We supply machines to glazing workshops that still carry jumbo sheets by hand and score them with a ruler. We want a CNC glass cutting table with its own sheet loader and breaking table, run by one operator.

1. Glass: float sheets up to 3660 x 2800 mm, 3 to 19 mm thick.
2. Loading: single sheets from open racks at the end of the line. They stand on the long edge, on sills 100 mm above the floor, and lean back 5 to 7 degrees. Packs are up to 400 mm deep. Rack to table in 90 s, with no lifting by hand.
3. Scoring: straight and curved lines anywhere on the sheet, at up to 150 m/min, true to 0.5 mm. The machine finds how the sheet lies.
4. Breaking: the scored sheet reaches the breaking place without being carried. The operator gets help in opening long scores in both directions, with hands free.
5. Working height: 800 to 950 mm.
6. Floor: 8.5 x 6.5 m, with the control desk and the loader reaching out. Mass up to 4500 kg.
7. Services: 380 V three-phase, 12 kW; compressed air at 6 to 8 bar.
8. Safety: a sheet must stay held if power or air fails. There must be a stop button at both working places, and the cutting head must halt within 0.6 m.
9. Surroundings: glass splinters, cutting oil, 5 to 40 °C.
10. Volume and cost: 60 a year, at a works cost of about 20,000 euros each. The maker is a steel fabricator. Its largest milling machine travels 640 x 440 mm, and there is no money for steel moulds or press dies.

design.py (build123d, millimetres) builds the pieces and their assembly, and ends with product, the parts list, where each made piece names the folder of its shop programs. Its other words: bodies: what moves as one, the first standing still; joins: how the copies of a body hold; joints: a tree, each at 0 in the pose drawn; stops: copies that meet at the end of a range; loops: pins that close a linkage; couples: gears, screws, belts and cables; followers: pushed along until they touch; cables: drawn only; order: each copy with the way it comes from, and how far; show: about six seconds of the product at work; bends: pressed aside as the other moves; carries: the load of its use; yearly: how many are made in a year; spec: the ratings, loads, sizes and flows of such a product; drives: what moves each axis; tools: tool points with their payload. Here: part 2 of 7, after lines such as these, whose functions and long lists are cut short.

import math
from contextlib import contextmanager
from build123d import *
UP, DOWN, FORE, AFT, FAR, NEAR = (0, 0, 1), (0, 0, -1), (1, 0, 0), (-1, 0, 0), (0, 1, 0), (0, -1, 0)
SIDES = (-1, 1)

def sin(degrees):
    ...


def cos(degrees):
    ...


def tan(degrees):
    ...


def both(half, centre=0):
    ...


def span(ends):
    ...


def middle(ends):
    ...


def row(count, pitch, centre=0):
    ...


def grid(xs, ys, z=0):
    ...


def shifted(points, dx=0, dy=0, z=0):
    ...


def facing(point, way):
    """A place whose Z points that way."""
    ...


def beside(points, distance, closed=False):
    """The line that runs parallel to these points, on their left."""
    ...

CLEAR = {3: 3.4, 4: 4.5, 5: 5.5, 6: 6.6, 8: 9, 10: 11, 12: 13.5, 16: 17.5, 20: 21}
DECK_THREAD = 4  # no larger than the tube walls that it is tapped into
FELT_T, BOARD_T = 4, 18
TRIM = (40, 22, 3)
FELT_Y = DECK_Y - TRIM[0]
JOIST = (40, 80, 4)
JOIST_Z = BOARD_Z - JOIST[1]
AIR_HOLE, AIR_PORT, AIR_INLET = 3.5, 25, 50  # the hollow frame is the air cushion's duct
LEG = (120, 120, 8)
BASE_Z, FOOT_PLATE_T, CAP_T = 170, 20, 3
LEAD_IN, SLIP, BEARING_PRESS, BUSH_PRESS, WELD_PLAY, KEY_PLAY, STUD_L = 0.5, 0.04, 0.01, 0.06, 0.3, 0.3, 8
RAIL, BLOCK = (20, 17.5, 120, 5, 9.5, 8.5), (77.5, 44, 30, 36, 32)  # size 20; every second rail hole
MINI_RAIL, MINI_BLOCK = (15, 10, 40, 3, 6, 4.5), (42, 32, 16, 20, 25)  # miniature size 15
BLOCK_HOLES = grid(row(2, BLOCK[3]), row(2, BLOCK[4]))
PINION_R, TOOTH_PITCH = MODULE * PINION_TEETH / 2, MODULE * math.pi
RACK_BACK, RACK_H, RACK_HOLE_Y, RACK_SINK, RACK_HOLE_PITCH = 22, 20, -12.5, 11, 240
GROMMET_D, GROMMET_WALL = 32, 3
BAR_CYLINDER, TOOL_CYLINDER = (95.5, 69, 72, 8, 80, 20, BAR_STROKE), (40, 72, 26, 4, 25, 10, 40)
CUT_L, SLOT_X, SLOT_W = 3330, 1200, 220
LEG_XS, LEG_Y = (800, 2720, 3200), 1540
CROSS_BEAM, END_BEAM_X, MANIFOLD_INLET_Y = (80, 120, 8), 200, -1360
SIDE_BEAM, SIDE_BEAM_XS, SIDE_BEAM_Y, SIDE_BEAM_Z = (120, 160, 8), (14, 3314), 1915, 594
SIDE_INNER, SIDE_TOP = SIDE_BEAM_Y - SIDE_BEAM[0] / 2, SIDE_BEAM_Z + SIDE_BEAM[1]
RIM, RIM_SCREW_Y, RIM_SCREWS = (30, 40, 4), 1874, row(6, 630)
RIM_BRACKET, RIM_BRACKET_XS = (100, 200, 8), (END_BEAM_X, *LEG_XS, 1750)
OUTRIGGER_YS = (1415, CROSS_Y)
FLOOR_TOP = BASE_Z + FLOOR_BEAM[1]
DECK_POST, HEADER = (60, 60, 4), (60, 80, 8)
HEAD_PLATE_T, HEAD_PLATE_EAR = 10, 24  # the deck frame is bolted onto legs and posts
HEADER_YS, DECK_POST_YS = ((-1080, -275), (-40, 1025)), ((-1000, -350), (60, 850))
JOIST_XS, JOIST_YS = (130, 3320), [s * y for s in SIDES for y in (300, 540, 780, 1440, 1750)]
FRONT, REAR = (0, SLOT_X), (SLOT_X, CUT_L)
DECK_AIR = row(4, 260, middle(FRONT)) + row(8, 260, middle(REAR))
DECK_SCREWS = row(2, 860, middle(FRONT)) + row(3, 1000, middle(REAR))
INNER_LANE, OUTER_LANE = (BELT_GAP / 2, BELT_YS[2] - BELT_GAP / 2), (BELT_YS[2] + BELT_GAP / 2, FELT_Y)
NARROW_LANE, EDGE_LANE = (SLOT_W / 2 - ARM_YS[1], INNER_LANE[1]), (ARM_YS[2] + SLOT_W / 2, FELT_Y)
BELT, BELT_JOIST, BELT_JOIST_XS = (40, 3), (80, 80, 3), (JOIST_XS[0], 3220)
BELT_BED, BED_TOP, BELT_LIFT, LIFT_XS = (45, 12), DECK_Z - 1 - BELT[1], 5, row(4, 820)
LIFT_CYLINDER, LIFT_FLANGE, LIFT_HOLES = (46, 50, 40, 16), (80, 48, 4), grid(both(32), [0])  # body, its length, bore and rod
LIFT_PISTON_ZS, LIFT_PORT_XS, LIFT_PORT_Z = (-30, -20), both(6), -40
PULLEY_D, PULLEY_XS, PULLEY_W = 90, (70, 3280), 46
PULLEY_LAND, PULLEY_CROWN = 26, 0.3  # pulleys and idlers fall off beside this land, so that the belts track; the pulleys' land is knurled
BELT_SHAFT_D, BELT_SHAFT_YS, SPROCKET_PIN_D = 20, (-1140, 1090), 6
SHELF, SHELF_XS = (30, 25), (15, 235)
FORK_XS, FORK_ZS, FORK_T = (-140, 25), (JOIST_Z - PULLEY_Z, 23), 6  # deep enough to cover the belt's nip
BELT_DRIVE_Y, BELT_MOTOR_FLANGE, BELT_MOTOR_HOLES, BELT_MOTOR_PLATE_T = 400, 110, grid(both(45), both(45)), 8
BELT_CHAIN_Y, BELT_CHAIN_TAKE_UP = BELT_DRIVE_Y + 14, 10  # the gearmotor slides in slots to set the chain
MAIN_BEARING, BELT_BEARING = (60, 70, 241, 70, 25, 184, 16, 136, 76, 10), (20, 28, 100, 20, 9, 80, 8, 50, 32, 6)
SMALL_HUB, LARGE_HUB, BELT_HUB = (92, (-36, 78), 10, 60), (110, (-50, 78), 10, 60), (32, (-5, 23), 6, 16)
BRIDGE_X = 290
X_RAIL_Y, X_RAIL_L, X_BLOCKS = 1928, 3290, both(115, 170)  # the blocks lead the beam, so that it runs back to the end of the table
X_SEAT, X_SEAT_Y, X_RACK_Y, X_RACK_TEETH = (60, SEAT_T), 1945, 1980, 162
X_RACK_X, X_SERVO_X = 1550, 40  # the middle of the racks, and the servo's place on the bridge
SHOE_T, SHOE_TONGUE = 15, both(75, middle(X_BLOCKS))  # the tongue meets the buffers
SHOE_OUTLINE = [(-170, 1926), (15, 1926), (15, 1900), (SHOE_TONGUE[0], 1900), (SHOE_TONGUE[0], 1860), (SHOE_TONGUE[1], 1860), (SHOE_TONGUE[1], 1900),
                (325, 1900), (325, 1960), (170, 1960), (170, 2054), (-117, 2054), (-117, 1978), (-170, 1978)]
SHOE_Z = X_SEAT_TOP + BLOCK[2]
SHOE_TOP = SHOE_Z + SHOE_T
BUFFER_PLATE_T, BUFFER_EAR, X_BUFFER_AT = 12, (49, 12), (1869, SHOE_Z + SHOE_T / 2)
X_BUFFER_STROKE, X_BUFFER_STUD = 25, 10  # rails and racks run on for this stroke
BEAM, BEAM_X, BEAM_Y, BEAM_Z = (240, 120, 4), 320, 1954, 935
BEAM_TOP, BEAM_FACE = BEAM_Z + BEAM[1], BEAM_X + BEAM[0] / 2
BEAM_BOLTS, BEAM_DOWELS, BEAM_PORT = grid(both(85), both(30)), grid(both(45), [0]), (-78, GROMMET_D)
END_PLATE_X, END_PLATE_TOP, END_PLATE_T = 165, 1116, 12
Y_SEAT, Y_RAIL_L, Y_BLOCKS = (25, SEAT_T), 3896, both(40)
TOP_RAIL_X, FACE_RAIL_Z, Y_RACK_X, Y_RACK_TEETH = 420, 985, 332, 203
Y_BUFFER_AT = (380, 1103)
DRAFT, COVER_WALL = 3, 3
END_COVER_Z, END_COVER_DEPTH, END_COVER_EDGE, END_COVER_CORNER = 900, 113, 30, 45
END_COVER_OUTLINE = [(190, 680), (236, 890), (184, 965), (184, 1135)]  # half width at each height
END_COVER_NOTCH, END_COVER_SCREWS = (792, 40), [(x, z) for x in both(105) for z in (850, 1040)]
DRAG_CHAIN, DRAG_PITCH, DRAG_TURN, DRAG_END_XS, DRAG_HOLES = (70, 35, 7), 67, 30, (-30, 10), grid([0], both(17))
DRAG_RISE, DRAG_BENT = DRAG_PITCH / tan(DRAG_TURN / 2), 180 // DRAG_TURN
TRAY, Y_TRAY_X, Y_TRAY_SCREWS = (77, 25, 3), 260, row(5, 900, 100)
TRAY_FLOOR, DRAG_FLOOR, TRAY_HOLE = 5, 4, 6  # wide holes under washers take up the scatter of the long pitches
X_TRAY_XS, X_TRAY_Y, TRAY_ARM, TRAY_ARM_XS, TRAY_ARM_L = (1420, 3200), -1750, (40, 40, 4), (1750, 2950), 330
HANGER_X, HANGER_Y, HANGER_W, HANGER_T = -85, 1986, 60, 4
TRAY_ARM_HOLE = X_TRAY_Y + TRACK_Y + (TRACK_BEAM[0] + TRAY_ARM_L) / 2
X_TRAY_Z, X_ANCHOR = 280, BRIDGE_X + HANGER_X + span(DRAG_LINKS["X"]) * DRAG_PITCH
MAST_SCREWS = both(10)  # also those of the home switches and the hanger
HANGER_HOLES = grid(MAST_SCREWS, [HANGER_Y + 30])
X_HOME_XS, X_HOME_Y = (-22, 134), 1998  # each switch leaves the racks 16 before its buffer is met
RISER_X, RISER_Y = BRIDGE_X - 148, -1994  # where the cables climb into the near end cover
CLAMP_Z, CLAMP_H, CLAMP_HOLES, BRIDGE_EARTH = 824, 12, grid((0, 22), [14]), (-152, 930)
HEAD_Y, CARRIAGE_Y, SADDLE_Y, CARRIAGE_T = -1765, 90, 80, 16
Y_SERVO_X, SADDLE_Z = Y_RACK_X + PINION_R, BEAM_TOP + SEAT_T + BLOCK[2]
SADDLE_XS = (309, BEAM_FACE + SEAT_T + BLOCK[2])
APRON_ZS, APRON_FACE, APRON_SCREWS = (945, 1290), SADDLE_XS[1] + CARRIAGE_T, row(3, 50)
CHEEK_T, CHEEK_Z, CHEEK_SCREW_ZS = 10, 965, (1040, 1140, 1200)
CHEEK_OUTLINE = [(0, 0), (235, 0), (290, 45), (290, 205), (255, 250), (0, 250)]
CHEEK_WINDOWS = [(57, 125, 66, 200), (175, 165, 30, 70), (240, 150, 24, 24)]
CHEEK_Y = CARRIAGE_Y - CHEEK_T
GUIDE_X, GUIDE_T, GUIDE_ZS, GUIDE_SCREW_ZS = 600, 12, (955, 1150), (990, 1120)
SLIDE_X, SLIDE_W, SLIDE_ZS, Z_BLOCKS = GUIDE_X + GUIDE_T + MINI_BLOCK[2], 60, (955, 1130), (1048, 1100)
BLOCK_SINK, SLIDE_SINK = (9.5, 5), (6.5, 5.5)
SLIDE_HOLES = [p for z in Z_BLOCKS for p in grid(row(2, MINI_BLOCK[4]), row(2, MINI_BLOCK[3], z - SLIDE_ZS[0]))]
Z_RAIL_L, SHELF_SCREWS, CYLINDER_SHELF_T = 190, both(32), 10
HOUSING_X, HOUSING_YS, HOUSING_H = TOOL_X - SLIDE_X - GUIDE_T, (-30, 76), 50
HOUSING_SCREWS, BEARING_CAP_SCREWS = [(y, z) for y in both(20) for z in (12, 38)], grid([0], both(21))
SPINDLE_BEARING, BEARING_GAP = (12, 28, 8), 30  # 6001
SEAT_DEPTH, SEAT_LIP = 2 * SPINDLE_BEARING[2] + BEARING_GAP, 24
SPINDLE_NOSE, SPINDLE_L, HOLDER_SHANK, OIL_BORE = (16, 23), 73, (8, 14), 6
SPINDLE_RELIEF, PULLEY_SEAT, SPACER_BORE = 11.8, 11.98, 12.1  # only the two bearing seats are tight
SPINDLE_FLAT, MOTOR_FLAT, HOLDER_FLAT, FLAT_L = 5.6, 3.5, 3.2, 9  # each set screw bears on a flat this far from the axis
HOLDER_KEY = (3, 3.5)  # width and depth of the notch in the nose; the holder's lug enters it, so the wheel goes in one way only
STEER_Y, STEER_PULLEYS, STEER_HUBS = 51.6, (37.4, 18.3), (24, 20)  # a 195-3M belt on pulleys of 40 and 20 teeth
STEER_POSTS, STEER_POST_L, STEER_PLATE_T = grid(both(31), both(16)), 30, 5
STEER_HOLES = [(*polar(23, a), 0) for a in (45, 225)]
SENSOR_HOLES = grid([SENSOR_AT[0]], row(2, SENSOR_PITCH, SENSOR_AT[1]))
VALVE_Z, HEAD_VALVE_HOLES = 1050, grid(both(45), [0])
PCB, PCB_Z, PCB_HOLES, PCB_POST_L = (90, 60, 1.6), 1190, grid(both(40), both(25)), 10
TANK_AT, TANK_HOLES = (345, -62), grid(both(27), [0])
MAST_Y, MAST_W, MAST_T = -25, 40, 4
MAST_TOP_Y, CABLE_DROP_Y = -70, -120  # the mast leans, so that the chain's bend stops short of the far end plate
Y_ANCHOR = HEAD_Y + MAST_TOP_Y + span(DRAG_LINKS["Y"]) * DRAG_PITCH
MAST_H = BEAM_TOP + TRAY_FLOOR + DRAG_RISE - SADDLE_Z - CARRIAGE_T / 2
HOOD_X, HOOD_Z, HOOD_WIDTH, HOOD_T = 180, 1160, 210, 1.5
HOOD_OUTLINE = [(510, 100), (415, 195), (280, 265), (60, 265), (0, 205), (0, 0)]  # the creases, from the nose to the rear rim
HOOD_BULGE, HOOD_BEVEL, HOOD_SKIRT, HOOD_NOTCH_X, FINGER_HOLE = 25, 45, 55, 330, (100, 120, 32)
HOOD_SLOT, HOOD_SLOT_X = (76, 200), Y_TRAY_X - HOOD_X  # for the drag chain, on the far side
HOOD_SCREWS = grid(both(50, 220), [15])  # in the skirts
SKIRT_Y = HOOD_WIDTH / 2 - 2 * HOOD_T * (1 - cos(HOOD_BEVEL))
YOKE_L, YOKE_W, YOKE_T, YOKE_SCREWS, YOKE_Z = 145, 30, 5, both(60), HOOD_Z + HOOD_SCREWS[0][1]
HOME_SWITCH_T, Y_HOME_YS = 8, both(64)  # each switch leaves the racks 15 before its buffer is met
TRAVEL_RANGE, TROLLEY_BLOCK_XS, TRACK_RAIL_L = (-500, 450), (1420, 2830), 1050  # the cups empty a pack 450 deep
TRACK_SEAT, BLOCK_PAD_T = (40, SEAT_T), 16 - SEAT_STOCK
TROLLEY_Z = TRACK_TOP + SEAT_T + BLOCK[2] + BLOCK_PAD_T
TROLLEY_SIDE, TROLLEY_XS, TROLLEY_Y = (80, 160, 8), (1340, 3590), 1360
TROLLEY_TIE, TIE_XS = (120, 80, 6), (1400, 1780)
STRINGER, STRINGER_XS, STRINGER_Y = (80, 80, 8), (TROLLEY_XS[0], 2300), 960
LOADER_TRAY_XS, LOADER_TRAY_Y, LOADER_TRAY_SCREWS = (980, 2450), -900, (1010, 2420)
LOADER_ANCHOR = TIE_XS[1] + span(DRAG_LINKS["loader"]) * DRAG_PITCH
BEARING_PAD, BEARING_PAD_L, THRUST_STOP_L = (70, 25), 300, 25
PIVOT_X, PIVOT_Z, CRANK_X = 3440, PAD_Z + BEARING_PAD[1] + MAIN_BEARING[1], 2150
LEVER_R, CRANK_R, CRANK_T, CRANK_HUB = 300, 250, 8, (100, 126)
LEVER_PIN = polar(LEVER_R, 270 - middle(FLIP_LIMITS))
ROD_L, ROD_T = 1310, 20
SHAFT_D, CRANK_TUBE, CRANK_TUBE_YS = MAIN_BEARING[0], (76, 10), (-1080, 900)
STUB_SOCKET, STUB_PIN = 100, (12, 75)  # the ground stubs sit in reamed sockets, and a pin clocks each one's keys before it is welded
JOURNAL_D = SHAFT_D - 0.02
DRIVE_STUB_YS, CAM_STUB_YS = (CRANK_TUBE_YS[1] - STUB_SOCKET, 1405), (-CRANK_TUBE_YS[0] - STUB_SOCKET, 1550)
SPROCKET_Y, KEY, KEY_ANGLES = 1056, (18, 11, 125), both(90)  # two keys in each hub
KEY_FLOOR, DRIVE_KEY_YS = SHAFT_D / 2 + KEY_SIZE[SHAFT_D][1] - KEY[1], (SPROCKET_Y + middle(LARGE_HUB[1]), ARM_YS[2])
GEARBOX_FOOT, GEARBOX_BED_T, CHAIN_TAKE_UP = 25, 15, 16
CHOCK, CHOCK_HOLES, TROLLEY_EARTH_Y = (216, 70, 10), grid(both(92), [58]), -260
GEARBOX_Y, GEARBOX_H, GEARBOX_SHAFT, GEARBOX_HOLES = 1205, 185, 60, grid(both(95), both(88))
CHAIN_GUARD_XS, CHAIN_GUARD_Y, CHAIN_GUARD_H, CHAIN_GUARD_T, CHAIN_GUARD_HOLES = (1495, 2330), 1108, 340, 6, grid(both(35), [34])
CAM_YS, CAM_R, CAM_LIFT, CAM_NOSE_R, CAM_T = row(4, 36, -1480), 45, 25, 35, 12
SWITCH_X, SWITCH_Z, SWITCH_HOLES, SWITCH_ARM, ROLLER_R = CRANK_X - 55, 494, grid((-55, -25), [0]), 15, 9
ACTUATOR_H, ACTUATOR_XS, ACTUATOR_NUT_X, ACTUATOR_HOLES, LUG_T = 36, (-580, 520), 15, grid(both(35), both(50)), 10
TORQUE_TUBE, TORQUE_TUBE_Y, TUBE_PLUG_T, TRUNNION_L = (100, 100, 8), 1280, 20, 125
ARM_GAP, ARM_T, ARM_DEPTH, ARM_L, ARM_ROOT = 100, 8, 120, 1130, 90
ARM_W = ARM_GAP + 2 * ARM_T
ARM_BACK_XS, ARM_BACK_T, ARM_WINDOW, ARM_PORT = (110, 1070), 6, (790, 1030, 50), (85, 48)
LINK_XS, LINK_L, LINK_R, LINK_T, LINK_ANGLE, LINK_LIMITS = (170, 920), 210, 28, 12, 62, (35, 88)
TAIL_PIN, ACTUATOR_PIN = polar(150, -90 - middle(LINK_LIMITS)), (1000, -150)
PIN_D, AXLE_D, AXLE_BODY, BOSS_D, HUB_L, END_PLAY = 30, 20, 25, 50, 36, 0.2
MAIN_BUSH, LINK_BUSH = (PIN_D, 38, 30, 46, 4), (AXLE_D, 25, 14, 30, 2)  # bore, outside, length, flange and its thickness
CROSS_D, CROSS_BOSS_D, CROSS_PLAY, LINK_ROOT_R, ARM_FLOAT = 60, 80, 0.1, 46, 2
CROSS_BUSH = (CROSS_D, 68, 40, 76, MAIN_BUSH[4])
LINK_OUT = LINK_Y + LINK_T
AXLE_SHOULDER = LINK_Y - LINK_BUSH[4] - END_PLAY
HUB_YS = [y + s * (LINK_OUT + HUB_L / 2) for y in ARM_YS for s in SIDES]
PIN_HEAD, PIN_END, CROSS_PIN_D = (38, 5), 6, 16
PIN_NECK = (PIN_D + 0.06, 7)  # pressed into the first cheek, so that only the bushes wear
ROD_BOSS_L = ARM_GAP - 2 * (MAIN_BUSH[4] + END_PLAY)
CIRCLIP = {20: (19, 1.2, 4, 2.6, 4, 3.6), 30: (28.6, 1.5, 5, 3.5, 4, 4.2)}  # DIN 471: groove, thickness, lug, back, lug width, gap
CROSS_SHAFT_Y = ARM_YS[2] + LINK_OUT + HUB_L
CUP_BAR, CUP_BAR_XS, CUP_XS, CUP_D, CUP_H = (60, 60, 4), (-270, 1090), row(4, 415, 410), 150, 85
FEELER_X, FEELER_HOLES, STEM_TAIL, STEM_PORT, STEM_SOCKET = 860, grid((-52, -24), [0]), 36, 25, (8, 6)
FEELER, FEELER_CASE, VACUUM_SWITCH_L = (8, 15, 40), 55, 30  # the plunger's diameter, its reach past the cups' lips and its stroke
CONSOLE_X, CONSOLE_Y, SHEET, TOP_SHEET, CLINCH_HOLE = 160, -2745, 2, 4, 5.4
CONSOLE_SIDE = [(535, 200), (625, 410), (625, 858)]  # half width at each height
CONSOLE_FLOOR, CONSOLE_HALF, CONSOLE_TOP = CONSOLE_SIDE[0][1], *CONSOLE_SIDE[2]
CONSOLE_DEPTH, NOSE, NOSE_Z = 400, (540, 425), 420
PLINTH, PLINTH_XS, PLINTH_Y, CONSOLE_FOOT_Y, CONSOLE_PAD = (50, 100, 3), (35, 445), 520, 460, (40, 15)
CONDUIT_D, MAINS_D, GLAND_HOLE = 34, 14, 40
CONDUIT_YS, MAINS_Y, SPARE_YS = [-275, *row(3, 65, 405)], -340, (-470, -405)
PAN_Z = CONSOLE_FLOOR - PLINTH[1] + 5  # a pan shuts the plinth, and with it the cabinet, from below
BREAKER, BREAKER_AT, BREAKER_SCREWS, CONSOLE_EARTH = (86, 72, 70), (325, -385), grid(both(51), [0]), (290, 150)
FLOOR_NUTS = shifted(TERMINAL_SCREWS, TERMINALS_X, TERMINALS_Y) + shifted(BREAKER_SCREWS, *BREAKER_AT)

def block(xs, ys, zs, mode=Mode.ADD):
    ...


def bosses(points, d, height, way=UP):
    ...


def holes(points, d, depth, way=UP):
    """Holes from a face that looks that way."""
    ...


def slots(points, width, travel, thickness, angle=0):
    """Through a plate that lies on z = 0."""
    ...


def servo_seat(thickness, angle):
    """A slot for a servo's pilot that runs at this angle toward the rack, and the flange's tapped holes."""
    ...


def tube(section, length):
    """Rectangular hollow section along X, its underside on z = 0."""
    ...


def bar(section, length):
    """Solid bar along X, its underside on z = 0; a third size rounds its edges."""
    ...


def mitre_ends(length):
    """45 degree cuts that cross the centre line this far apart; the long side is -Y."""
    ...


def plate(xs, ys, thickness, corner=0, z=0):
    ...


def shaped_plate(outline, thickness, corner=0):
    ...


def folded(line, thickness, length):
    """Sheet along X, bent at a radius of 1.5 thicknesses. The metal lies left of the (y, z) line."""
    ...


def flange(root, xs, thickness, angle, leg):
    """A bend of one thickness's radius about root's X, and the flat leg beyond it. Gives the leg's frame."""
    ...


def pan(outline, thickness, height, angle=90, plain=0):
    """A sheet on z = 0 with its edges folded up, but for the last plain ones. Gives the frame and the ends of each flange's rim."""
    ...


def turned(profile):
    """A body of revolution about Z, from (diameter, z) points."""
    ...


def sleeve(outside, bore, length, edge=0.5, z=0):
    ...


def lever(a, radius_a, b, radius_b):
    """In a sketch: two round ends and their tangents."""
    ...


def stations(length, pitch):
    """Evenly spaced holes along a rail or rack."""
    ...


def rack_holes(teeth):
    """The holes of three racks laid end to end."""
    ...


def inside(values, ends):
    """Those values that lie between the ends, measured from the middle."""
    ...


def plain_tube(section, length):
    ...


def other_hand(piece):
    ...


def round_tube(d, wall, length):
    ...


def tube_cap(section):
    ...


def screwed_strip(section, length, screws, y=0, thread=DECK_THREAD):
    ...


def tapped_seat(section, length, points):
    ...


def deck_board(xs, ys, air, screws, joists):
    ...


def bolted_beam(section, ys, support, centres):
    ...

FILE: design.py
def make_outrigger():
    return bolted_beam(CROSS_BEAM, OUTRIGGER_YS, LEG, [LEG_Y])


def make_rim_bracket():
    with BuildPart() as bracket:
        plate(both(RIM_BRACKET[0] / 2), (0, RIM_BRACKET[1]), RIM_BRACKET[2], 6)
    return bracket.part


def make_side_beam():
    return plain_tube(SIDE_BEAM, span(SIDE_BEAM_XS))


def make_buffer_plate():
    half, height = SIDE_BEAM[0] / 2, SIDE_BEAM[1] + BUFFER_EAR[1]
    y, z, ear = X_BUFFER_AT[0] - SIDE_BEAM_Y, X_BUFFER_AT[1] - SIDE_BEAM_Z, BUFFER_EAR[0] - half
    with BuildPart() as cap:
        shaped_plate([(-half, 0), (half, 0), (half, height), (ear, height), (ear, z + 14), (-half, z + 14)], BUFFER_PLATE_T, 6)
        holes([(y, z, BUFFER_PLATE_T)], X_BUFFER_STUD, BUFFER_PLATE_T)
    return cap.part


def make_deck_rim():
    with BuildPart() as rim:
        tube(RIM, CUT_L - 10)
        holes(grid(RIM_SCREWS, [RIM_SCREW_Y - SIDE_INNER - RIM[0] / 2], RIM[1]), DECK_THREAD, RIM[2])
    return rim.part


def make_deck_post():
    return plain_tube(DECK_POST, JOIST_Z - HEADER[1] - HEAD_PLATE_T - FLOOR_TOP)


def make_near_header():
    return bolted_beam(HEADER, HEADER_YS[0], DECK_POST, DECK_POST_YS[0])


def make_far_header():
    """Its far end is bevelled: the top carries a belt joist, and the flip chain runs in beneath it."""
    with BuildPart() as header:
        add(bolted_beam(HEADER, HEADER_YS[1], DECK_POST, DECK_POST_YS[1]))
        split(bisect_by=Plane((span(HEADER_YS[1]) / 2, 0, HEADER[1]), z_dir=(-1, 0, 1)))
    return header.part


def make_cutting_joist():
    with BuildPart() as joist:
        tube(JOIST, span(JOIST_XS))
        holes(grid(inside(DECK_AIR, JOIST_XS), [0], JOIST[1]), AIR_HOLE, JOIST[2])
        holes(grid(inside(DECK_SCREWS, JOIST_XS), [0], JOIST[1]), DECK_THREAD, JOIST[2])
        holes([(LEG_XS[0] - middle(JOIST_XS), 0, 0)], AIR_PORT, JOIST[2], DOWN)
    return joist.part


def make_joist_cap():
    return tube_cap(JOIST)


def make_x_seat():
    racks = [x + X_RACK_X - middle(SIDE_BEAM_XS) for x in rack_holes(X_RACK_TEETH)]
    return tapped_seat(X_SEAT, X_RAIL_L, grid(stations(X_RAIL_L, RAIL[2]), [X_RAIL_Y - X_SEAT_Y]) + grid(racks, [X_RACK_Y + RACK_HOLE_Y - X_SEAT_Y]))


def make_near_x_seat():
    return other_hand(make_x_seat())


def make_track_seat():
    return tapped_seat(TRACK_SEAT, TRACK_RAIL_L, grid(stations(TRACK_RAIL_L, RAIL[2]), [0]))


def make_tray_arm():
    with BuildPart() as arm:
        tube(TRAY_ARM, TRAY_ARM_L)
        holes([(TRAY_ARM_HOLE, 0, TRAY_ARM[1])], DECK_THREAD, TRAY_ARM[2])
    return arm.part


def chain_tray(length, screws, anchor):
    width, height, wall = TRAY
    with BuildPart() as tray:
        bar((width, height), length)
        block(both(length), both(width / 2 - wall), (TRAY_FLOOR, height), Mode.SUBTRACT)
        holes(grid(screws, [0], TRAY_FLOOR), TRAY_HOLE, TRAY_FLOOR)
        holes(shifted(DRAG_HOLES, anchor, 0, TRAY_FLOOR), 4, TRAY_FLOOR)
    return tray.part


def make_x_chain_tray():
    return chain_tray(span(X_TRAY_XS), inside(TRAY_ARM_XS, X_TRAY_XS), X_ANCHOR - middle(X_TRAY_XS))


def make_loader_chain_tray():
    return chain_tray(span(LOADER_TRAY_XS), inside(LOADER_TRAY_SCREWS, LOADER_TRAY_XS), LOADER_ANCHOR - middle(LOADER_TRAY_XS))


# ---------------------------------------------------------------- Cutting table: deck and belts

def cutting_board(xs, ys):
    return deck_board(xs, ys, inside(DECK_AIR, xs), inside(DECK_SCREWS, xs), inside(JOIST_YS, ys))


def make_short_outer_board():
    return cutting_board(FRONT, OUTER_LANE)


def make_short_inner_board():
    return cutting_board(FRONT, INNER_LANE)


def make_long_outer_board():
    return cutting_board(REAR, EDGE_LANE)


def make_long_inner_board():
    return cutting_board(REAR, INNER_LANE)


def make_long_narrow_board():
    return cutting_board(REAR, NARROW_LANE)


def lane_felt(front, rear):
    """One length of felt; it narrows where an arm's slot begins."""
    with BuildPart() as felt:
        plate(FRONT, (0, span(front)), FELT_T)
        plate(REAR, (rear[0] - front[0], span(front)), FELT_T)
        holes(grid(DECK_AIR, [y + span(front) / 2 for y in inside(JOIST_YS, front)], FELT_T), AIR_HOLE, FELT_T)
    return felt.part


def make_outer_felt():
    return lane_felt(OUTER_LANE, EDGE_LANE)


def make_inner_felt():
    return lane_felt(INNER_LANE, INNER_LANE)


def make_narrow_felt():
    return lane_felt(INNER_LANE, NARROW_LANE)


def make_deck_trim():
    return screwed_strip(TRIM, CUT_L, RIM_SCREWS, RIM_SCREW_Y - FELT_Y - TRIM[0] / 2)


def make_belt_joist():
    width, height, wall = BELT_JOIST
    with BuildPart() as joist:
        tube(BELT_JOIST, span(BELT_JOIST_XS))  # the belt runs back inside it
        holes(grid(LIFT_XS, [0], height), LIFT_CYLINDER[0] + 2, wall)
        holes([p for x in LIFT_XS for p in shifted(LIFT_HOLES, x, 0, height)], 3, wall)
        holes(grid(LIFT_XS, [width / 2], height + LIFT_PORT_Z), GROMMET_D, wall, FAR)  # ways for the air hoses
    return joist.part


def make_belt_bed():
    return screwed_strip(BELT_BED, span(BELT_JOIST_XS), LIFT_XS)


def make_bearing_shelf():
    with BuildPart() as shelf:
        bar(SHELF, span(SHELF_XS))
        holes(grid(row(2, BELT_BEARING[5], PULLEY_XS[0] - middle(SHELF_XS)), [0], SHELF[1]), BELT_BEARING[6], SHELF[1])
    return shelf.part


def make_idler_fork():
    with BuildPart() as fork:
        plate(FORK_XS, FORK_ZS, FORK_T, 8)
        slots([(0, 0)], CLEAR[8], 24, FORK_T)  # takes up the belt
    return fork.part


def make_belt_motor_plate():
    edge = -BELT_MOTOR_FLANGE / 2 - 5
    with BuildPart() as mount:
        plate((edge, END_BEAM_X - CROSS_BEAM[0] / 2 - PULLEY_XS[0]), both(65), BELT_MOTOR_PLATE_T, 3)
        Hole(18)
        slots(BELT_MOTOR_HOLES, CLEAR[6], BELT_CHAIN_TAKE_UP, BELT_MOTOR_PLATE_T, 90)
    return mount.part


def make_belt_shaft():
    with BuildPart() as shaft:
        bosses([(0, 0, 0)], BELT_SHAFT_D, span(BELT_SHAFT_YS), FORE)
        holes([(BELT_CHAIN_Y + BELT_HUB[3] - BELT_SHAFT_YS[0], 0, BELT_SHAFT_D / 2)], SPROCKET_PIN_D, BELT_SHAFT_D)
    return shaft.part


def crowned_rim():
    """Half a flat belt pulley's rim, crowned to ISO 22, from its face to its land."""
    edge, half = PULLEY_D - 2 * PULLEY_CROWN, PULLEY_W / 2
    return [(edge - 2 * LEAD_IN, half), (edge, half - LEAD_IN), (PULLEY_D, PULLEY_LAND / 2)]


def crowned_wheel(bore):
    half = [(bore, PULLEY_W / 2 - LEAD_IN), (bore + 2 * LEAD_IN, PULLEY_W / 2), *crowned_rim()]
    turned(half + [(d, -z) for d, z in half[::-1]])


def make_belt_pulley():
    with BuildPart() as pulley:
        crowned_wheel(BELT_SHAFT_D)
        holes([(-PULLEY_D / 2, 0, 0)], 8, PULLEY_D / 2, AFT)
    return pulley.part


# ---------------------------------------------------------------- Bridge

def make_bridge_beam():
    with BuildPart() as beam:
        tube(BEAM, 2 * BEAM_Y)
        holes(grid(Y_TRAY_SCREWS, [BEAM_X - Y_TRAY_X], BEAM[1]), DECK_THREAD, BEAM[2])
    return beam.part


def make_beam_flange():
    with BuildPart() as flange:
        plate(both(BEAM[0] / 2 - BEAM[2] - 0.2), both(BEAM[1] / 2 - BEAM[2] - 0.2), END_PLATE_T, 3)
        holes(shifted(BEAM_BOLTS, z=END_PLATE_T), 10, END_PLATE_T)
        holes(shifted(BEAM_DOWELS, z=END_PLATE_T), 8, END_PLATE_T)
        holes([(BEAM_PORT[0], 0, END_PLATE_T)], BEAM_PORT[1], END_PLATE_T)
    return flange.part


def make_y_rail_seat():
    return tapped_seat(Y_SEAT, Y_RAIL_L, grid(stations(Y_RAIL_L, RAIL[2]), [0]))


def make_y_rack_seat():
    return tapped_seat(Y_SEAT, Y_RAIL_L, grid(rack_holes(Y_RACK_TEETH), [0]))


def make_y_chain_tray():
    return chain_tray(Y_RAIL_L, Y_TRAY_SCREWS, Y_ANCHOR)


def make_bridge_shoe():
    """Lies on two rail blocks and carries the servo, whose axis is the origin."""
    x, y = -X_SERVO_X, -X_RACK_Y - PINION_R
    with BuildPart() as shoe:
        shaped_plate([corner[:2] for corner in shifted(SHOE_OUTLINE, x, y)], SHOE_T, 8)
        servo_seat(SHOE_T, 90)
        for block_x, switch_x in zip(X_BLOCKS, X_HOME_XS):
            holes(shifted(BLOCK_HOLES, x + block_x, y + X_RAIL_Y, SHOE_T), CLEAR[5], SHOE_T)
            holes(shifted(grid(MAST_SCREWS, [X_HOME_Y]), x + switch_x, y, SHOE_T), 4, SHOE_T)
        holes(shifted(HANGER_HOLES, x + HANGER_X, y, SHOE_T), 4, SHOE_T)
    return shoe.part


def make_near_bridge_shoe():
    return other_hand(make_bridge_shoe())


def make_end_plate():
    """Seen from the near side, with the origin on the shoe."""
    with BuildPart() as part:
        plate(both(END_PLATE_X), (0, END_PLATE_TOP - SHOE_TOP), END_PLATE_T)
        fillet(part.edges().filter_by(Axis.Z).group_by(Axis.Y)[-1], 28)
        beam = BEAM_X - BRIDGE_X, BEAM_Z + BEAM[1] / 2 - SHOE_TOP, END_PLATE_T
        holes(shifted(BEAM_BOLTS, *beam), CLEAR[10], END_PLATE_T)
        holes(shifted(BEAM_DOWELS, *beam), 8, END_PLATE_T)
        holes(shifted([(BEAM_PORT[0], 0)], *beam), BEAM_PORT[1], END_PLATE_T)  # cable way through the beam
        holes(shifted(END_COVER_SCREWS, 0, -SHOE_TOP, END_PLATE_T), 5, END_PLATE_T)
        holes(shifted([(Y_BUFFER_AT[0] - BRIDGE_X, Y_BUFFER_AT[1]), BRIDGE_EARTH], 0, -SHOE_TOP, END_PLATE_T), 6, END_PLATE_T)
        holes(shifted(CLAMP_HOLES, RISER_X - BRIDGE_X, CLAMP_Z - SHOE_TOP, END_PLATE_T), 4, END_PLATE_T)
        slots([(Y_TRAY_X - BRIDGE_X, BEAM_TOP + 24 - SHOE_TOP)], 38, 32, END_PLATE_T)  # cable way into the tray
    return part.part


def end_cover_form(wall):
    """The end cover's skin, or the room one wall inside it. Y is up, Z points outward, and the rim is trimmed at z = 0."""
    half = [(x, z - END_COVER_Z) for x, z in END_COVER_OUTLINE]
    inset = wall / cos(DRAFT) - 20 * tan(DRAFT)
    with BuildPart() as form:
        with BuildSketch(Plane.XY.offset(-20)) as rim:
            corners = beside(half + [(-x, y) for x, y in half[::-1]], inset, closed=True)
            Polygon(*corners, align=None)
            for k, corner in enumerate(corners):
                waist = k in (2, 5)
                fillet(rim.vertices().sort_by_distance(corner)[0], END_COVER_CORNER + (inset if waist else -inset))
        extrude(amount=END_COVER_DEPTH + 20 - wall, taper=DRAFT)
        fillet(form.edges().group_by(Axis.Z)[-1], END_COVER_EDGE - wall)
    return form.part


def make_end_cover():
    with BuildPart() as cover:
        add(end_cover_form(0))
        add(end_cover_form(COVER_WALL), mode=Mode.SUBTRACT)
        split(bisect_by=Plane.XY)
        block(both(300), (-300, END_COVER_NOTCH[0] - END_COVER_Z), (0, END_COVER_NOTCH[1]), Mode.SUBTRACT)  # clears rack and side beam
        holes([(x, z - END_COVER_Z, END_COVER_DEPTH) for x, z in END_COVER_SCREWS], CLEAR[5], COVER_WALL)
    return cover.part


def make_chain_hanger():
    """Reaches from under the near shoe round the side beam to the drag chain. The origin is on the shoe's underside."""
    drop = X_TRAY_Z + TRAY_FLOOR + DRAG_RISE - SHOE_Z
    chain_y = -X_TRAY_Y - HANGER_Y
    with BuildPart() as hanger:
        folded([(45, 0), (0, 0), (0, drop), (chain_y - DRAG_CHAIN[0] / 2, drop)], HANGER_T, HANGER_W)
        holes(shifted(HANGER_HOLES, 0, -HANGER_Y), CLEAR[4], HANGER_T)
        holes(shifted(DRAG_HOLES, 0, chain_y, drop), 4, HANGER_T)
    return hanger.part


# ---------------------------------------------------------------- Carriage and scoring head

def make_carriage_saddle():
    """The carriage's top plate; the origin is on the servo's axis."""
    rear, front = (x - Y_SERVO_X for x in SADDLE_XS)
    with BuildPart() as saddle:
        plate((rear, front), both(SADDLE_Y), CARRIAGE_T, 3)
        servo_seat(CARRIAGE_T, 0)
        with Locations(*[(TOP_RAIL_X - Y_SERVO_X + across, y + along, CARRIAGE_T) for y in Y_BLOCKS for along, across, _ in BLOCK_HOLES]):
            CounterBoreHole(CLEAR[5] / 2, BLOCK_SINK[0] / 2, BLOCK_SINK[1])
        holes(shifted(TANK_HOLES, TANK_AT[0] - Y_SERVO_X, TANK_AT[1], CARRIAGE_T), 5, CARRIAGE_T)
        holes(grid([front], APRON_SCREWS, CARRIAGE_T / 2), 6, 20, FORE)
        holes(grid([rear], [c + y for c in (MAST_Y, *Y_HOME_YS) for y in MAST_SCREWS], CARRIAGE_T / 2), 4, 12, AFT)
    return saddle.part


def make_carriage_apron():
    """The carriage's front plate, seen from the front."""
    low = APRON_ZS[0]
    with BuildPart() as apron:
        plate(both(CARRIAGE_Y), (0, span(APRON_ZS)), CARRIAGE_T, 3)
        with Locations(*[p for y in Y_BLOCKS for p in shifted(BLOCK_HOLES, y, FACE_RAIL_Z - low, CARRIAGE_T)]):
            CounterBoreHole(CLEAR[5] / 2, BLOCK_SINK[0] / 2, BLOCK_SINK[1])
        holes(grid(APRON_SCREWS, [SADDLE_Z + CARRIAGE_T / 2 - low], CARRIAGE_T), CLEAR[6], CARRIAGE_T)
        holes(grid(both(CHEEK_Y + CHEEK_T / 2), [z - low for z in CHEEK_SCREW_ZS], CARRIAGE_T), CLEAR[5], CARRIAGE_T)
        holes(shifted(HEAD_VALVE_HOLES, 0, VALVE_Z - low, CARRIAGE_T), 5, CARRIAGE_T)
        holes(shifted(PCB_HOLES, 0, PCB_Z - low, CARRIAGE_T), 3, CARRIAGE_T)
        holes(grid(YOKE_SCREWS, [YOKE_Z - low], CARRIAGE_T), 5, CARRIAGE_T)
    return apron.part


def make_head_cheek():
    with BuildPart() as cheek:
        with BuildSketch() as side:
            Polygon(*CHEEK_OUTLINE, align=None)
            fillet(side.vertices().sort_by(Axis.X)[2:], 35)
            for x, z, width, height in CHEEK_WINDOWS:
                with Locations((x, z)):
                    RectangleRounded(width, height, 10, mode=Mode.SUBTRACT)
        extrude(amount=CHEEK_T)
        holes(grid([0], [z - CHEEK_Z for z in CHEEK_SCREW_ZS], CHEEK_T / 2), 5, 14, AFT)
        holes(grid([GUIDE_X + GUIDE_T / 2 - APRON_FACE], [z - CHEEK_Z for z in GUIDE_SCREW_ZS], CHEEK_T), CLEAR[5], CHEEK_T)
        holes(shifted(SENSOR_HOLES, z=CHEEK_T), CLEAR[4], CHEEK_T)
    return cheek.part


def make_guide_plate():
    height = span(GUIDE_ZS)
    with BuildPart() as guide:
        plate(both(CHEEK_Y), both(height / 2), GUIDE_T, 3)
        holes(grid([0], stations(Z_RAIL_L, MINI_RAIL[2]), GUIDE_T), 3, GUIDE_T)
        for side in SIDES:
            holes(grid([side * CHEEK_Y], inside(GUIDE_SCREW_ZS, GUIDE_ZS), GUIDE_T / 2), 5, 15, (side, 0, 0))
        holes(grid(SHELF_SCREWS, [height / 2], GUIDE_T / 2), 5, 15, FAR)
    return guide.part


def make_cylinder_shelf():
    back = GUIDE_X - SLIDE_X - GUIDE_T / 2
    with BuildPart() as shelf:
        plate((back, 24), both(42), CYLINDER_SHELF_T, 3)
        Hole(14 / 2)
        holes(shifted(cylinder_holes(TOOL_CYLINDER), z=CYLINDER_SHELF_T), 4, CYLINDER_SHELF_T)
        holes(grid([back + GUIDE_T / 2], SHELF_SCREWS, CYLINDER_SHELF_T), CLEAR[5], CYLINDER_SHELF_T)
    return shelf.part


def make_tool_slide():
    with BuildPart() as slide:
        plate(both(SLIDE_W / 2), (0, span(SLIDE_ZS)), GUIDE_T, 3)
        with Locations(*shifted(SLIDE_HOLES, z=GUIDE_T)):
            CounterBoreHole(CLEAR[3] / 2, SLIDE_SINK[0] / 2, SLIDE_SINK[1])
        holes(shifted(HOUSING_SCREWS, z=GUIDE_T), CLEAR[6], GUIDE_T)
        holes([(0, span(SLIDE_ZS), GUIDE_T / 2)], 6, 16, FAR)
    return slide.part


def make_spindle_housing():
    with BuildPart() as housing:
        plate(both(HOUSING_X), HOUSING_YS, HOUSING_H, 3)
        holes([(0, 0, 0)], SPINDLE_BEARING[1], SEAT_DEPTH, DOWN)
        chamfer(housing.edges(Select.LAST).filter_by(GeomType.CIRCLE).sort_by(Axis.Z)[0], LEAD_IN)
        Hole(SEAT_LIP / 2)
        holes([(-HOUSING_X, y, z) for y, z in HOUSING_SCREWS], 6, 18, AFT)
        holes(BEARING_CAP_SCREWS, 4, 12, DOWN)
        holes(shifted(STEER_POSTS, 0, STEER_Y, HOUSING_H), 5, 13)
    return housing.part


def make_bearing_spacer():
    with BuildPart() as spacer:
        sleeve(SPINDLE_BEARING[1] - 0.2, SEAT_LIP, BEARING_GAP, 0.3)
    return spacer.part


def make_inner_spacer():
    with BuildPart() as spacer:
        sleeve(SPINDLE_NOSE[0], SPACER_BORE, BEARING_GAP, 0.3)
    return spacer.part


def make_bearing_cap():
    with BuildPart() as cap:
        plate(both(20), both(28), CAP_T, 10)
        Hole(SEAT_LIP / 2)
        holes(shifted(BEARING_CAP_SCREWS, z=CAP_T), CLEAR[4], CAP_T)
    return cap.part


def spindle_shank():
    """Profile from the shoulder to the top: bearing seat, relief, bearing seat and pulley seat."""
    seat, width = SPINDLE_BEARING[0] + BEARING_PRESS, SPINDLE_BEARING[2]
    return [(seat, 0), (seat, width), (SPINDLE_RELIEF, width + 1), (SPINDLE_RELIEF, SEAT_DEPTH - width - 1), (seat, SEAT_DEPTH - width),
            (seat, SEAT_DEPTH - LEAD_IN), (PULLEY_SEAT, SEAT_DEPTH), (PULLEY_SEAT, SPINDLE_L - LEAD_IN), (PULLEY_SEAT - 2 * LEAD_IN, SPINDLE_L)]

def make_spindle():
    """Hollow, so that cutting oil runs down to the wheel. The origin is the shoulder under the lower bearing."""
    nose, drop = SPINDLE_NOSE
    with BuildPart() as spindle:
        turned([(OIL_BORE, HOLDER_SHANK[1] - drop), (HOLDER_SHANK[0], HOLDER_SHANK[1] - drop), (HOLDER_SHANK[0], LEAD_IN - drop),
                (HOLDER_SHANK[0] + 2 * LEAD_IN, -drop), (nose - 2 * LEAD_IN, -drop), (nose, LEAD_IN - drop), (nose, 0),
                *spindle_shank(), (OIL_BORE, SPINDLE_L)])
        holes([(nose / 2, 0, HOLDER_SHANK[1] / 2 - drop)], 4, nose / 2, FORE)
        block((-nose, 0), both(HOLDER_KEY[0] / 2), (-drop, HOLDER_KEY[1] - drop), Mode.SUBTRACT)
        block((SPINDLE_FLAT, nose), both(nose), (SPINDLE_L - FLAT_L, SPINDLE_L), Mode.SUBTRACT)
    return spindle.part


def make_steering_plate():
    with BuildPart() as mount:
        plate(both(39), both(25), STEER_PLATE_T, 5)
        Hole(30.3 / 2)
        holes(shifted(STEER_HOLES, z=STEER_PLATE_T), 4, STEER_PLATE_T)
        slots(STEER_POSTS, CLEAR[5], 3, STEER_PLATE_T, 90)  # tension the belt
    return mount.part


def make_chain_mast():
    """Stands on the saddle's rear edge and holds the drag chain's moving end. Y points to the rear."""
    reach, lean = SADDLE_XS[0] - MAST_T - Y_TRAY_X, MAST_Y - MAST_TOP_Y
    near, far = ([(foot, -CARRIAGE_T / 2), (foot, CARRIAGE_T), (top - lean, MAST_H - 6 * MAST_T), (top - lean, MAST_H)]
                 for foot, top in zip(both(MAST_W / 2), (-MAST_W / 2, DRAG_END_XS[1])))
    with BuildPart() as mast:
        folded([(0, -CARRIAGE_T / 2), (0, MAST_H - MAST_T), (reach + DRAG_CHAIN[0] / 2, MAST_H - MAST_T)], MAST_T, MAST_W + 2 * lean)
        with BuildSketch(Plane.XZ):
            Polygon(*far, *near[::-1], align=None)
        extrude(amount=reach + DRAG_CHAIN[0], both=True, mode=Mode.INTERSECT)
        holes(grid(MAST_SCREWS, [0]), CLEAR[4], MAST_T, FAR)
        holes(shifted(DRAG_HOLES, -lean, reach, MAST_H), 4, MAST_T)
    return mast.part


def make_cover_yoke():
    """Lies on the apron's back, z = 0, and reaches rearward along the hood's skirts."""
    with BuildPart() as yoke:
        folded([(-SKIRT_Y, YOKE_L), (-SKIRT_Y, 0), (SKIRT_Y, 0), (SKIRT_Y, YOKE_L)], YOKE_T, YOKE_W)
        for side in SIDES:
            holes([(0, side * SKIRT_Y, SADDLE_XS[1] - HOOD_X - x) for x, *_ in HOOD_SCREWS], 5, YOKE_T, (0, side, 0))
        holes(grid([0], YOKE_SCREWS, YOKE_T), CLEAR[5], YOKE_T)
    return yoke.part


def make_hood_wrap():
    """The hood's back, roof and nose: five flat facets. Y points to the nose."""
    with BuildPart() as wrap:
        folded(HOOD_OUTLINE, HOOD_T, HOOD_WIDTH)
    return wrap.part


def hood_side():
    """A flat cheek, bevelled in to the wrap's edge and to a skirt. The notch under the nose shows the tool slide. Z points inward."""
    inset, (nose, notch) = (HOOD_BULGE - HOOD_T * cos(HOOD_BEVEL)) / tan(HOOD_BEVEL), HOOD_OUTLINE[0]
    slope = (Vector(HOOD_OUTLINE[1]) - HOOD_OUTLINE[0]).get_angle(Vector(AFT))
    outline = [(nose - inset / sin(slope), notch), *beside(HOOD_OUTLINE, inset)[1:-1], (inset, HOOD_SKIRT), (HOOD_NOTCH_X, HOOD_SKIRT), (HOOD_NOTCH_X, notch)]
    with BuildPart() as side:
        rim, (start, end) = pan(outline, HOOD_T, HOOD_BULGE, HOOD_BEVEL, plain=2)[-1]
        end, drop = end - HOOD_T, rim.position.Y - HOOD_T * sin(HOOD_BEVEL)
        flange(rim, (start, end), HOOD_T, -HOOD_BEVEL, [(start, 0), (end, 0), (end, drop), (start, drop)])
        holes(HOOD_SCREWS, CLEAR[6], 2 * HOOD_BULGE, DOWN)
    return side.part


def make_hood_near_side():
    with BuildPart() as side:
        add(hood_side())
        holes([(*FINGER_HOLE[:2], HOOD_T)], FINGER_HOLE[2], HOOD_T)
    return other_hand(side.part)


def make_hood_far_side():
    with BuildPart() as side:
        add(hood_side())
        with BuildSketch():  # the drag chain enters here
            with Locations((HOOD_SLOT_X, 0)):
                RectangleRounded(HOOD_SLOT[0], 2 * HOOD_SLOT[1], 4)
        extrude(amount=2 * HOOD_BULGE, mode=Mode.SUBTRACT)
    return side.part


def make_head_board():
    """Junction board for the head's valves and sensors"""
    with BuildPart() as board:
        plate(both(PCB[0] / 2), both(PCB[1] / 2), PCB[2])
        holes(shifted(PCB_HOLES, z=PCB[2]), 3.2, PCB[2])
    return board.part


# ---------------------------------------------------------------- Loader: trolley and flip drive

def make_trolley_side():
    return plain_tube(TROLLEY_SIDE, span(TROLLEY_XS))


def make_trolley_tie():
    width, height, wall = TROLLEY_TIE
    with BuildPart() as tie:
        tube(TROLLEY_TIE, 2 * TROLLEY_Y - TROLLEY_SIDE[0])
        holes([(GEARBOX_Y + y, width / 2, z) for y, z, _ in CHOCK_HOLES], 6, wall, FAR)
        holes([(TROLLEY_EARTH_Y, 0, height), *[(CHAIN_GUARD_Y + y, x, height) for x, y, _ in CHAIN_GUARD_HOLES]], 6, wall)
        holes([(LOADER_TRAY_Y + y, x, height) for x, y, _ in DRAG_HOLES], 4, wall)
    return tie.part


def make_stringer():
    return plain_tube(STRINGER, span(STRINGER_XS))


def make_bearing_pad():
    with BuildPart() as pad:
        bar(BEARING_PAD, BEARING_PAD_L)
        holes(grid(row(2, MAIN_BEARING[5]), [0], BEARING_PAD[1]), MAIN_BEARING[6], BEARING_PAD[1])
    return pad.part


def make_thrust_stop():
    """Takes a pillow block's side load off its bolts."""
    with BuildPart() as stop:
        bar(BEARING_PAD, THRUST_STOP_L)
    return stop.part


def make_block_pad():
    with BuildPart() as pad:
        plate(both(50), (-112, 30), BLOCK_PAD_T, 6)
        holes(shifted(BLOCK_HOLES, z=BLOCK_PAD_T), CLEAR[5], BLOCK_PAD_T)
    return pad.part


def make_gearbox_bed():
    with BuildPart() as bed:
        plate(both(230), both(120), GEARBOX_BED_T, 10)
        slots(GEARBOX_HOLES, CLEAR[20], CHAIN_TAKE_UP, GEARBOX_BED_T)
    return bed.part


def make_gearbox_chock():
    """Takes the chain's pull from the gearbox's foot to the tie. Shims behind it take up the chain."""
    width, height, thickness = CHOCK
    with BuildPart() as chock:
        plate(both(width / 2), (0, height), thickness, 6)
        holes(shifted(CHOCK_HOLES, z=thickness), CLEAR[6], thickness)
    return chock.part


def make_chain_guard():
    """Stands on the second tie between the flip chain and the arm's slot, and lifts out through the slot."""
    xs, foot = [x - TIE_XS[1] for x in CHAIN_GUARD_XS], TROLLEY_TIE[0] / 2
    with BuildPart() as guard:
        folded([(0, CHAIN_GUARD_H), (0, 0), (48, 0)], CHAIN_GUARD_T, 2 * xs[1])
        split(bisect_by=Plane.YZ.offset(xs[0]))
        for side in SIDES:
            block((side * foot, side * xs[1]), both(50), both(36), Mode.SUBTRACT)
        with BuildSketch(Plane.XZ) as hubs:
            for x, z, hub in ((GEARBOX_X, GEARBOX_Z, SMALL_HUB), (CRANK_X, PIVOT_Z, LARGE_HUB)):
                with Locations((x - TIE_XS[1], 0)):
                    SlotCenterToCenter(2 * (z - TROLLEY_Z - TROLLEY_TIE[1]), hub[0] + CHAIN_TAKE_UP + 4, rotation=90)
        extrude(hubs.sketch, amount=-CHAIN_GUARD_T, mode=Mode.SUBTRACT)
        fillet(guard.edges().filter_by(Axis.Y).group_by(Axis.Z)[-1], 40)
        holes(CHAIN_GUARD_HOLES, CLEAR[6], CHAIN_GUARD_T, DOWN)
    return guard.part


def make_travel_lug():
    with BuildPart() as lug:
        shaped_plate([(-30, -28), (30, -28), (70, 40), (70, 105), (-70, 105), (-70, 40)], LUG_T, 8)
        Hole(CLEAR[12] / 2)
    return lug.part


def make_switch_shelf():
    root = TROLLEY_Y + TROLLEY_SIDE[0] / 2
    with BuildPart() as shelf:
        plate((-80, 25), (-160, 0), FORK_T, 3)
        for y in CAM_YS:
            holes(shifted(SWITCH_HOLES, 0, y + root, FORK_T), 4, FORK_T)
    return shelf.part


def make_crank_tube():
    length, depth = span(CRANK_TUBE_YS), STUB_SOCKET + 5
    with BuildPart() as pipe:
        add(round_tube(*CRANK_TUBE, length))
        for x, way in ((0, AFT), (length, FORE)):
            holes([(x, 0, 0)], SHAFT_D, depth, way)
            with Locations(facing((x, 0, 0), way) * Pos(0, 0, -depth)):  # the drill's point
                Cone(SHAFT_D / 4, SHAFT_D / 2, SHAFT_D / 4 / tan(118 / 2), align=(Align.CENTER, Align.CENTER, Align.MAX), mode=Mode.SUBTRACT)
        holes(grid(row(2, length - STUB_SOCKET, length / 2), [0], CRANK_TUBE[0] / 2), STUB_PIN[0], CRANK_TUBE[0])
    return pipe.part


def crank_stub(ys, keys):
    with BuildPart() as stub:
        bosses([(0, 0, 0)], JOURNAL_D, span(ys))
        chamfer(stub.edges().filter_by(GeomType.CIRCLE), 1)
        holes([(0, SHAFT_D / 2, STUB_SOCKET / 2)], STUB_PIN[0], SHAFT_D, FAR)
        for angle in KEY_ANGLES:
            with BuildSketch(Plane.YZ.rotated((0, 0, angle)).offset(KEY_FLOOR)):
                with Locations(*[(0, y - ys[0]) for y in keys]):
                    SlotOverall(KEY[2], KEY[0], rotation=90)
            extrude(amount=KEY[1], mode=Mode.SUBTRACT)
    return stub.part


def make_drive_stub():
    return crank_stub(DRIVE_STUB_YS, DRIVE_KEY_YS)


def make_cam_stub():
    return crank_stub(CAM_STUB_YS, DRIVE_KEY_YS[1:])


def make_crank_hub():
    with BuildPart() as hub:
        sleeve(CRANK_HUB[0], SHAFT_D, CRANK_HUB[1], z=-CRANK_HUB[1] / 2)
        keyways(SHAFT_D, KEY_ANGLES)
        holes([(-CRANK_HUB[0] / 2, 0, 0)], 10, CRANK_HUB[0] / 2, AFT)
    return hub.part


def make_crank_cheek():
    with BuildPart() as cheek:
        extrude(lever((0, 0), 64, (CRANK_R, 0), 32), CRANK_T, UP)
        Hole((CRANK_HUB[0] + WELD_PLAY) / 2)
        holes([(CRANK_R, 0, CRANK_T)], PIN_D, CRANK_T)
    return cheek.part


def make_pull_rod():
    with BuildPart() as rod:
        with BuildSketch() as outline:
            Rectangle(ROD_L, 46)
            with GridLocations(ROD_L, 0, 2, 1):
                Circle(42)
            fillet([v for v in outline.vertices() if abs(v.Y) > 1], 40)
        extrude(amount=ROD_T)
        holes(grid(both(ROD_L / 2), [0], ROD_T), BOSS_D + WELD_PLAY, ROD_T)
    return rod.part


def pivot_boss(outside, bore, length):
    with BuildPart() as boss:
        sleeve(outside, bore, length, z=-length / 2)
    return boss.part


def make_rod_boss():
    return pivot_boss(BOSS_D, MAIN_BUSH[1], ROD_BOSS_L)


def make_arm_boss():
    return pivot_boss(CROSS_BOSS_D, CROSS_BUSH[1], ARM_W)


def grooved_end(d, z):
    """Profile of a pin's end, with a DIN 471 groove just beyond z."""
    groove, width = CIRCLIP[d][:2]
    start, size = z + END_PLAY, d - SLIP
    return [(size, start), (groove, start), (groove, start + width + 0.1), (size, start + width + 0.1),
            (size, z + PIN_END - 1), (size - 2, z + PIN_END), (0, z + PIN_END)]


def pin_head(grip):
    """Profile of a pin's head and neck."""
    z = -grip / 2
    return [(PIN_HEAD[0], z - PIN_HEAD[1]), (PIN_HEAD[0], z), (PIN_NECK[0], z), (PIN_NECK[0], z + PIN_NECK[1]), (PIN_D - SLIP, z + PIN_NECK[1] + LEAD_IN)]


def headed_pin(grip):
    with BuildPart() as pin:
        turned([(0, -grip / 2 - PIN_HEAD[1]), *pin_head(grip), *grooved_end(PIN_D, grip / 2)])
    return pin.part


def make_fork_pin():
    return headed_pin(ARM_W)


def make_tail_pin():
    return headed_pin(2 * LINK_OUT)


def make_limit_cam():
    with BuildPart() as cam:
        extrude(lever((0, 0), CAM_R, (CAM_R + CAM_LIFT - CAM_NOSE_R, 0), CAM_NOSE_R), CAM_T, UP)
        Hole(SHAFT_D / 2)
        holes([(-CAM_R, 0, CAM_T / 2)], 6, CAM_R, AFT)
    return cam.part


# ---------------------------------------------------------------- Loader: arms

def make_torque_tube():
    return plain_tube(TORQUE_TUBE, 2 * TORQUE_TUBE_Y)


def make_trunnion_plate():
    with BuildPart() as plug:
        plate(both(TORQUE_TUBE[0] / 2), both(TORQUE_TUBE[1] / 2), TUBE_PLUG_T, 1.5 * TORQUE_TUBE[2])
        Hole((SHAFT_D + WELD_PLAY) / 2)
    return plug.part


def make_trunnion():
    with BuildPart() as trunnion:
        bosses([(0, 0, 0)], JOURNAL_D, TRUNNION_L)
        chamfer(trunnion.edges().sort_by(Axis.Z)[-1], 1)
    return trunnion.part


def arm_outline():
    """A cheek's blank, with the origin on the pivot, X up the arm and Y toward the cups."""
    half = ARM_DEPTH / 2
    edge = [(-ARM_ROOT, -ARM_ROOT), (ARM_ROOT, -ARM_ROOT), (ARM_ROOT + half, -half), (ARM_L, -half)]
    with BuildSketch() as blank:
        Polygon(*edge, *[(x, -y) for x, y in edge[::-1]], align=None)
        fillet(blank.vertices(), 40)
    return blank.sketch


def arm_cheek(lug, pin):
    with BuildPart() as cheek:
        with BuildSketch():
            add(arm_outline())
            add(lug)
            RectangleRounded(TORQUE_TUBE[0] + WELD_PLAY, TORQUE_TUBE[1] + WELD_PLAY, 1.5 * TORQUE_TUBE[2], mode=Mode.SUBTRACT)
        extrude(amount=ARM_T)
        holes([(LINK_XS[0], 0, ARM_T)], CROSS_BOSS_D + WELD_PLAY, ARM_T)
        holes([(LINK_XS[1], 0, ARM_T)], AXLE_BODY, ARM_T)
        holes([(*pin, ARM_T)], PIN_D, ARM_T)
        holes([(ARM_PORT[0], 0, ARM_T)], ARM_PORT[1], ARM_T)  # way for hoses and cables
    return cheek.part


def make_outer_cheek():
    return arm_cheek(lever((0, 0), 85, LEVER_PIN, 38), LEVER_PIN)


def make_middle_cheek():
    return arm_cheek(lever((ACTUATOR_PIN[0], 0), 55, ACTUATOR_PIN, 34), ACTUATOR_PIN)


def make_arm_back():
    with BuildPart() as back:
        plate(ARM_BACK_XS, both(ARM_GAP / 2), ARM_BACK_T)
        slots([(middle(ARM_WINDOW), 0)], ARM_WINDOW[2], span(ARM_WINDOW) - ARM_WINDOW[2], ARM_BACK_T)
    return back.part


def grooved_axle(play):
    """Its links have this much float each way."""
    end = [(AXLE_BODY - WELD_PLAY, AXLE_SHOULDER - play), (AXLE_D - SLIP, AXLE_SHOULDER - play), *grooved_end(AXLE_D, LINK_OUT + play)]
    with BuildPart() as axle:
        turned([(d, -z) for d, z in end[::-1]] + end)
    return axle.part


def make_link_axle():
    return grooved_axle(0)


def make_arm_axle():
    return grooved_axle(ARM_FLOAT)


def link(root_hole, tail=False):
    with BuildPart() as part:
        with BuildSketch():
            add(lever((0, 0), LINK_ROOT_R if root_hole == CROSS_D else LINK_R + 3, (LINK_L, 0), LINK_R))
            if tail:
                add(lever((0, 0), LINK_ROOT_R + 2, TAIL_PIN, LINK_R + 2))
        extrude(amount=LINK_T)
        Hole(root_hole / 2)
        holes([(LINK_L, 0, LINK_T)], LINK_BUSH[1], LINK_T)
        if tail:
            holes([(*TAIL_PIN, LINK_T)], PIN_D, LINK_T)
    return part.part


def make_upper_link():
    return link(LINK_BUSH[1])


def make_lower_link():
    return link(CROSS_D)


def make_drive_link():
    return link(CROSS_D, tail=True)


def make_link_hub():
    with BuildPart() as hub:
        sleeve(CROSS_BOSS_D, CROSS_D, HUB_L, z=-HUB_L / 2)
        holes([(0, CROSS_BOSS_D / 2, 0)], CROSS_PIN_D, CROSS_BOSS_D, FAR)
    return hub.part


def make_cross_shaft():
    with BuildPart() as shaft:
        bosses([(-CROSS_SHAFT_Y, 0, 0)], CROSS_D, 2 * CROSS_SHAFT_Y, FORE)
        holes(grid(HUB_YS, [0], CROSS_D / 2), CROSS_PIN_D, CROSS_D)
    return shaft.part


def make_cup_bar():
    width, height, wall = CUP_BAR
    with BuildPart() as cup_bar:
        tube(CUP_BAR, span(CUP_BAR_XS))
        holes(grid(inside(CUP_XS, CUP_BAR_XS), [0], height), CLEAR[20], height)
        holes(grid(inside((0, span(LINK_XS)), CUP_BAR_XS), [width / 2], height / 2), AXLE_BODY, width, FAR)
        holes([(FEELER_X - middle(CUP_BAR_XS), 0, height)], CLEAR[2 * FEELER[0]], height)
        holes(shifted(FEELER_HOLES, FEELER_X - middle(CUP_BAR_XS)), 4, wall, DOWN)
    return cup_bar.part


# ---------------------------------------------------------------- Console

def plinth_tube(length):
    with BuildPart() as part:
        tube(PLINTH, length + 2 * PLINTH[0])
        mitre_ends(length)
    return part.part


def make_plinth_front():
    with BuildPart() as front:
        add(plinth_tube(2 * PLINTH_Y))
        holes(grid(both(CONSOLE_FOOT_Y), [0]), 16, PLINTH[2], DOWN)  # the feet's studs pass here
    return front.part


def make_plinth_back():
    with BuildPart() as back:
        add(make_plinth_front())
        holes(grid([-y for y in (*CONDUIT_YS, MAINS_Y, *SPARE_YS)], [-PLINTH[0] / 2], PLINTH[1] / 2), GLAND_HOLE, PLINTH[0], NEAR)
    return back.part


def make_plinth_side():
    return plinth_tube(span(PLINTH_XS))


def make_plinth_pan():
    """Its flange rises to the front wall. Y points to the front."""
    with BuildPart() as pan:
        folded([(PLINTH_XS[0] + PLINTH[0] / 2, 0), (CONSOLE_DEPTH, 0), (CONSOLE_DEPTH, CONSOLE_FLOOR - PAN_Z)], SHEET, 2 * PLINTH_Y - PLINTH[0])
    return pan.part


def make_console_pad():
    with BuildPart() as pad:
        plate(both(CONSOLE_PAD[0] / 2), both(CONSOLE_PAD[0] / 2), CONSOLE_PAD[1], 4)
        Hole(12 / 2)
    return pad.part


def make_console_floor():
    with BuildPart() as floor:
        plate((0, CONSOLE_DEPTH), both(CONSOLE_SIDE[0][0] - SHEET), SHEET)
        with BuildSketch():  # cable way
            with Locations((CONSOLE_DEPTH / 2, 0)):
                RectangleRounded(120, 960, 30)
        extrude(amount=SHEET, mode=Mode.SUBTRACT)
        holes(FLOOR_NUTS, CLINCH_HOLE, SHEET, DOWN)
        holes([(*CONSOLE_EARTH, SHEET)], CLEAR[6], SHEET)
    return floor.part
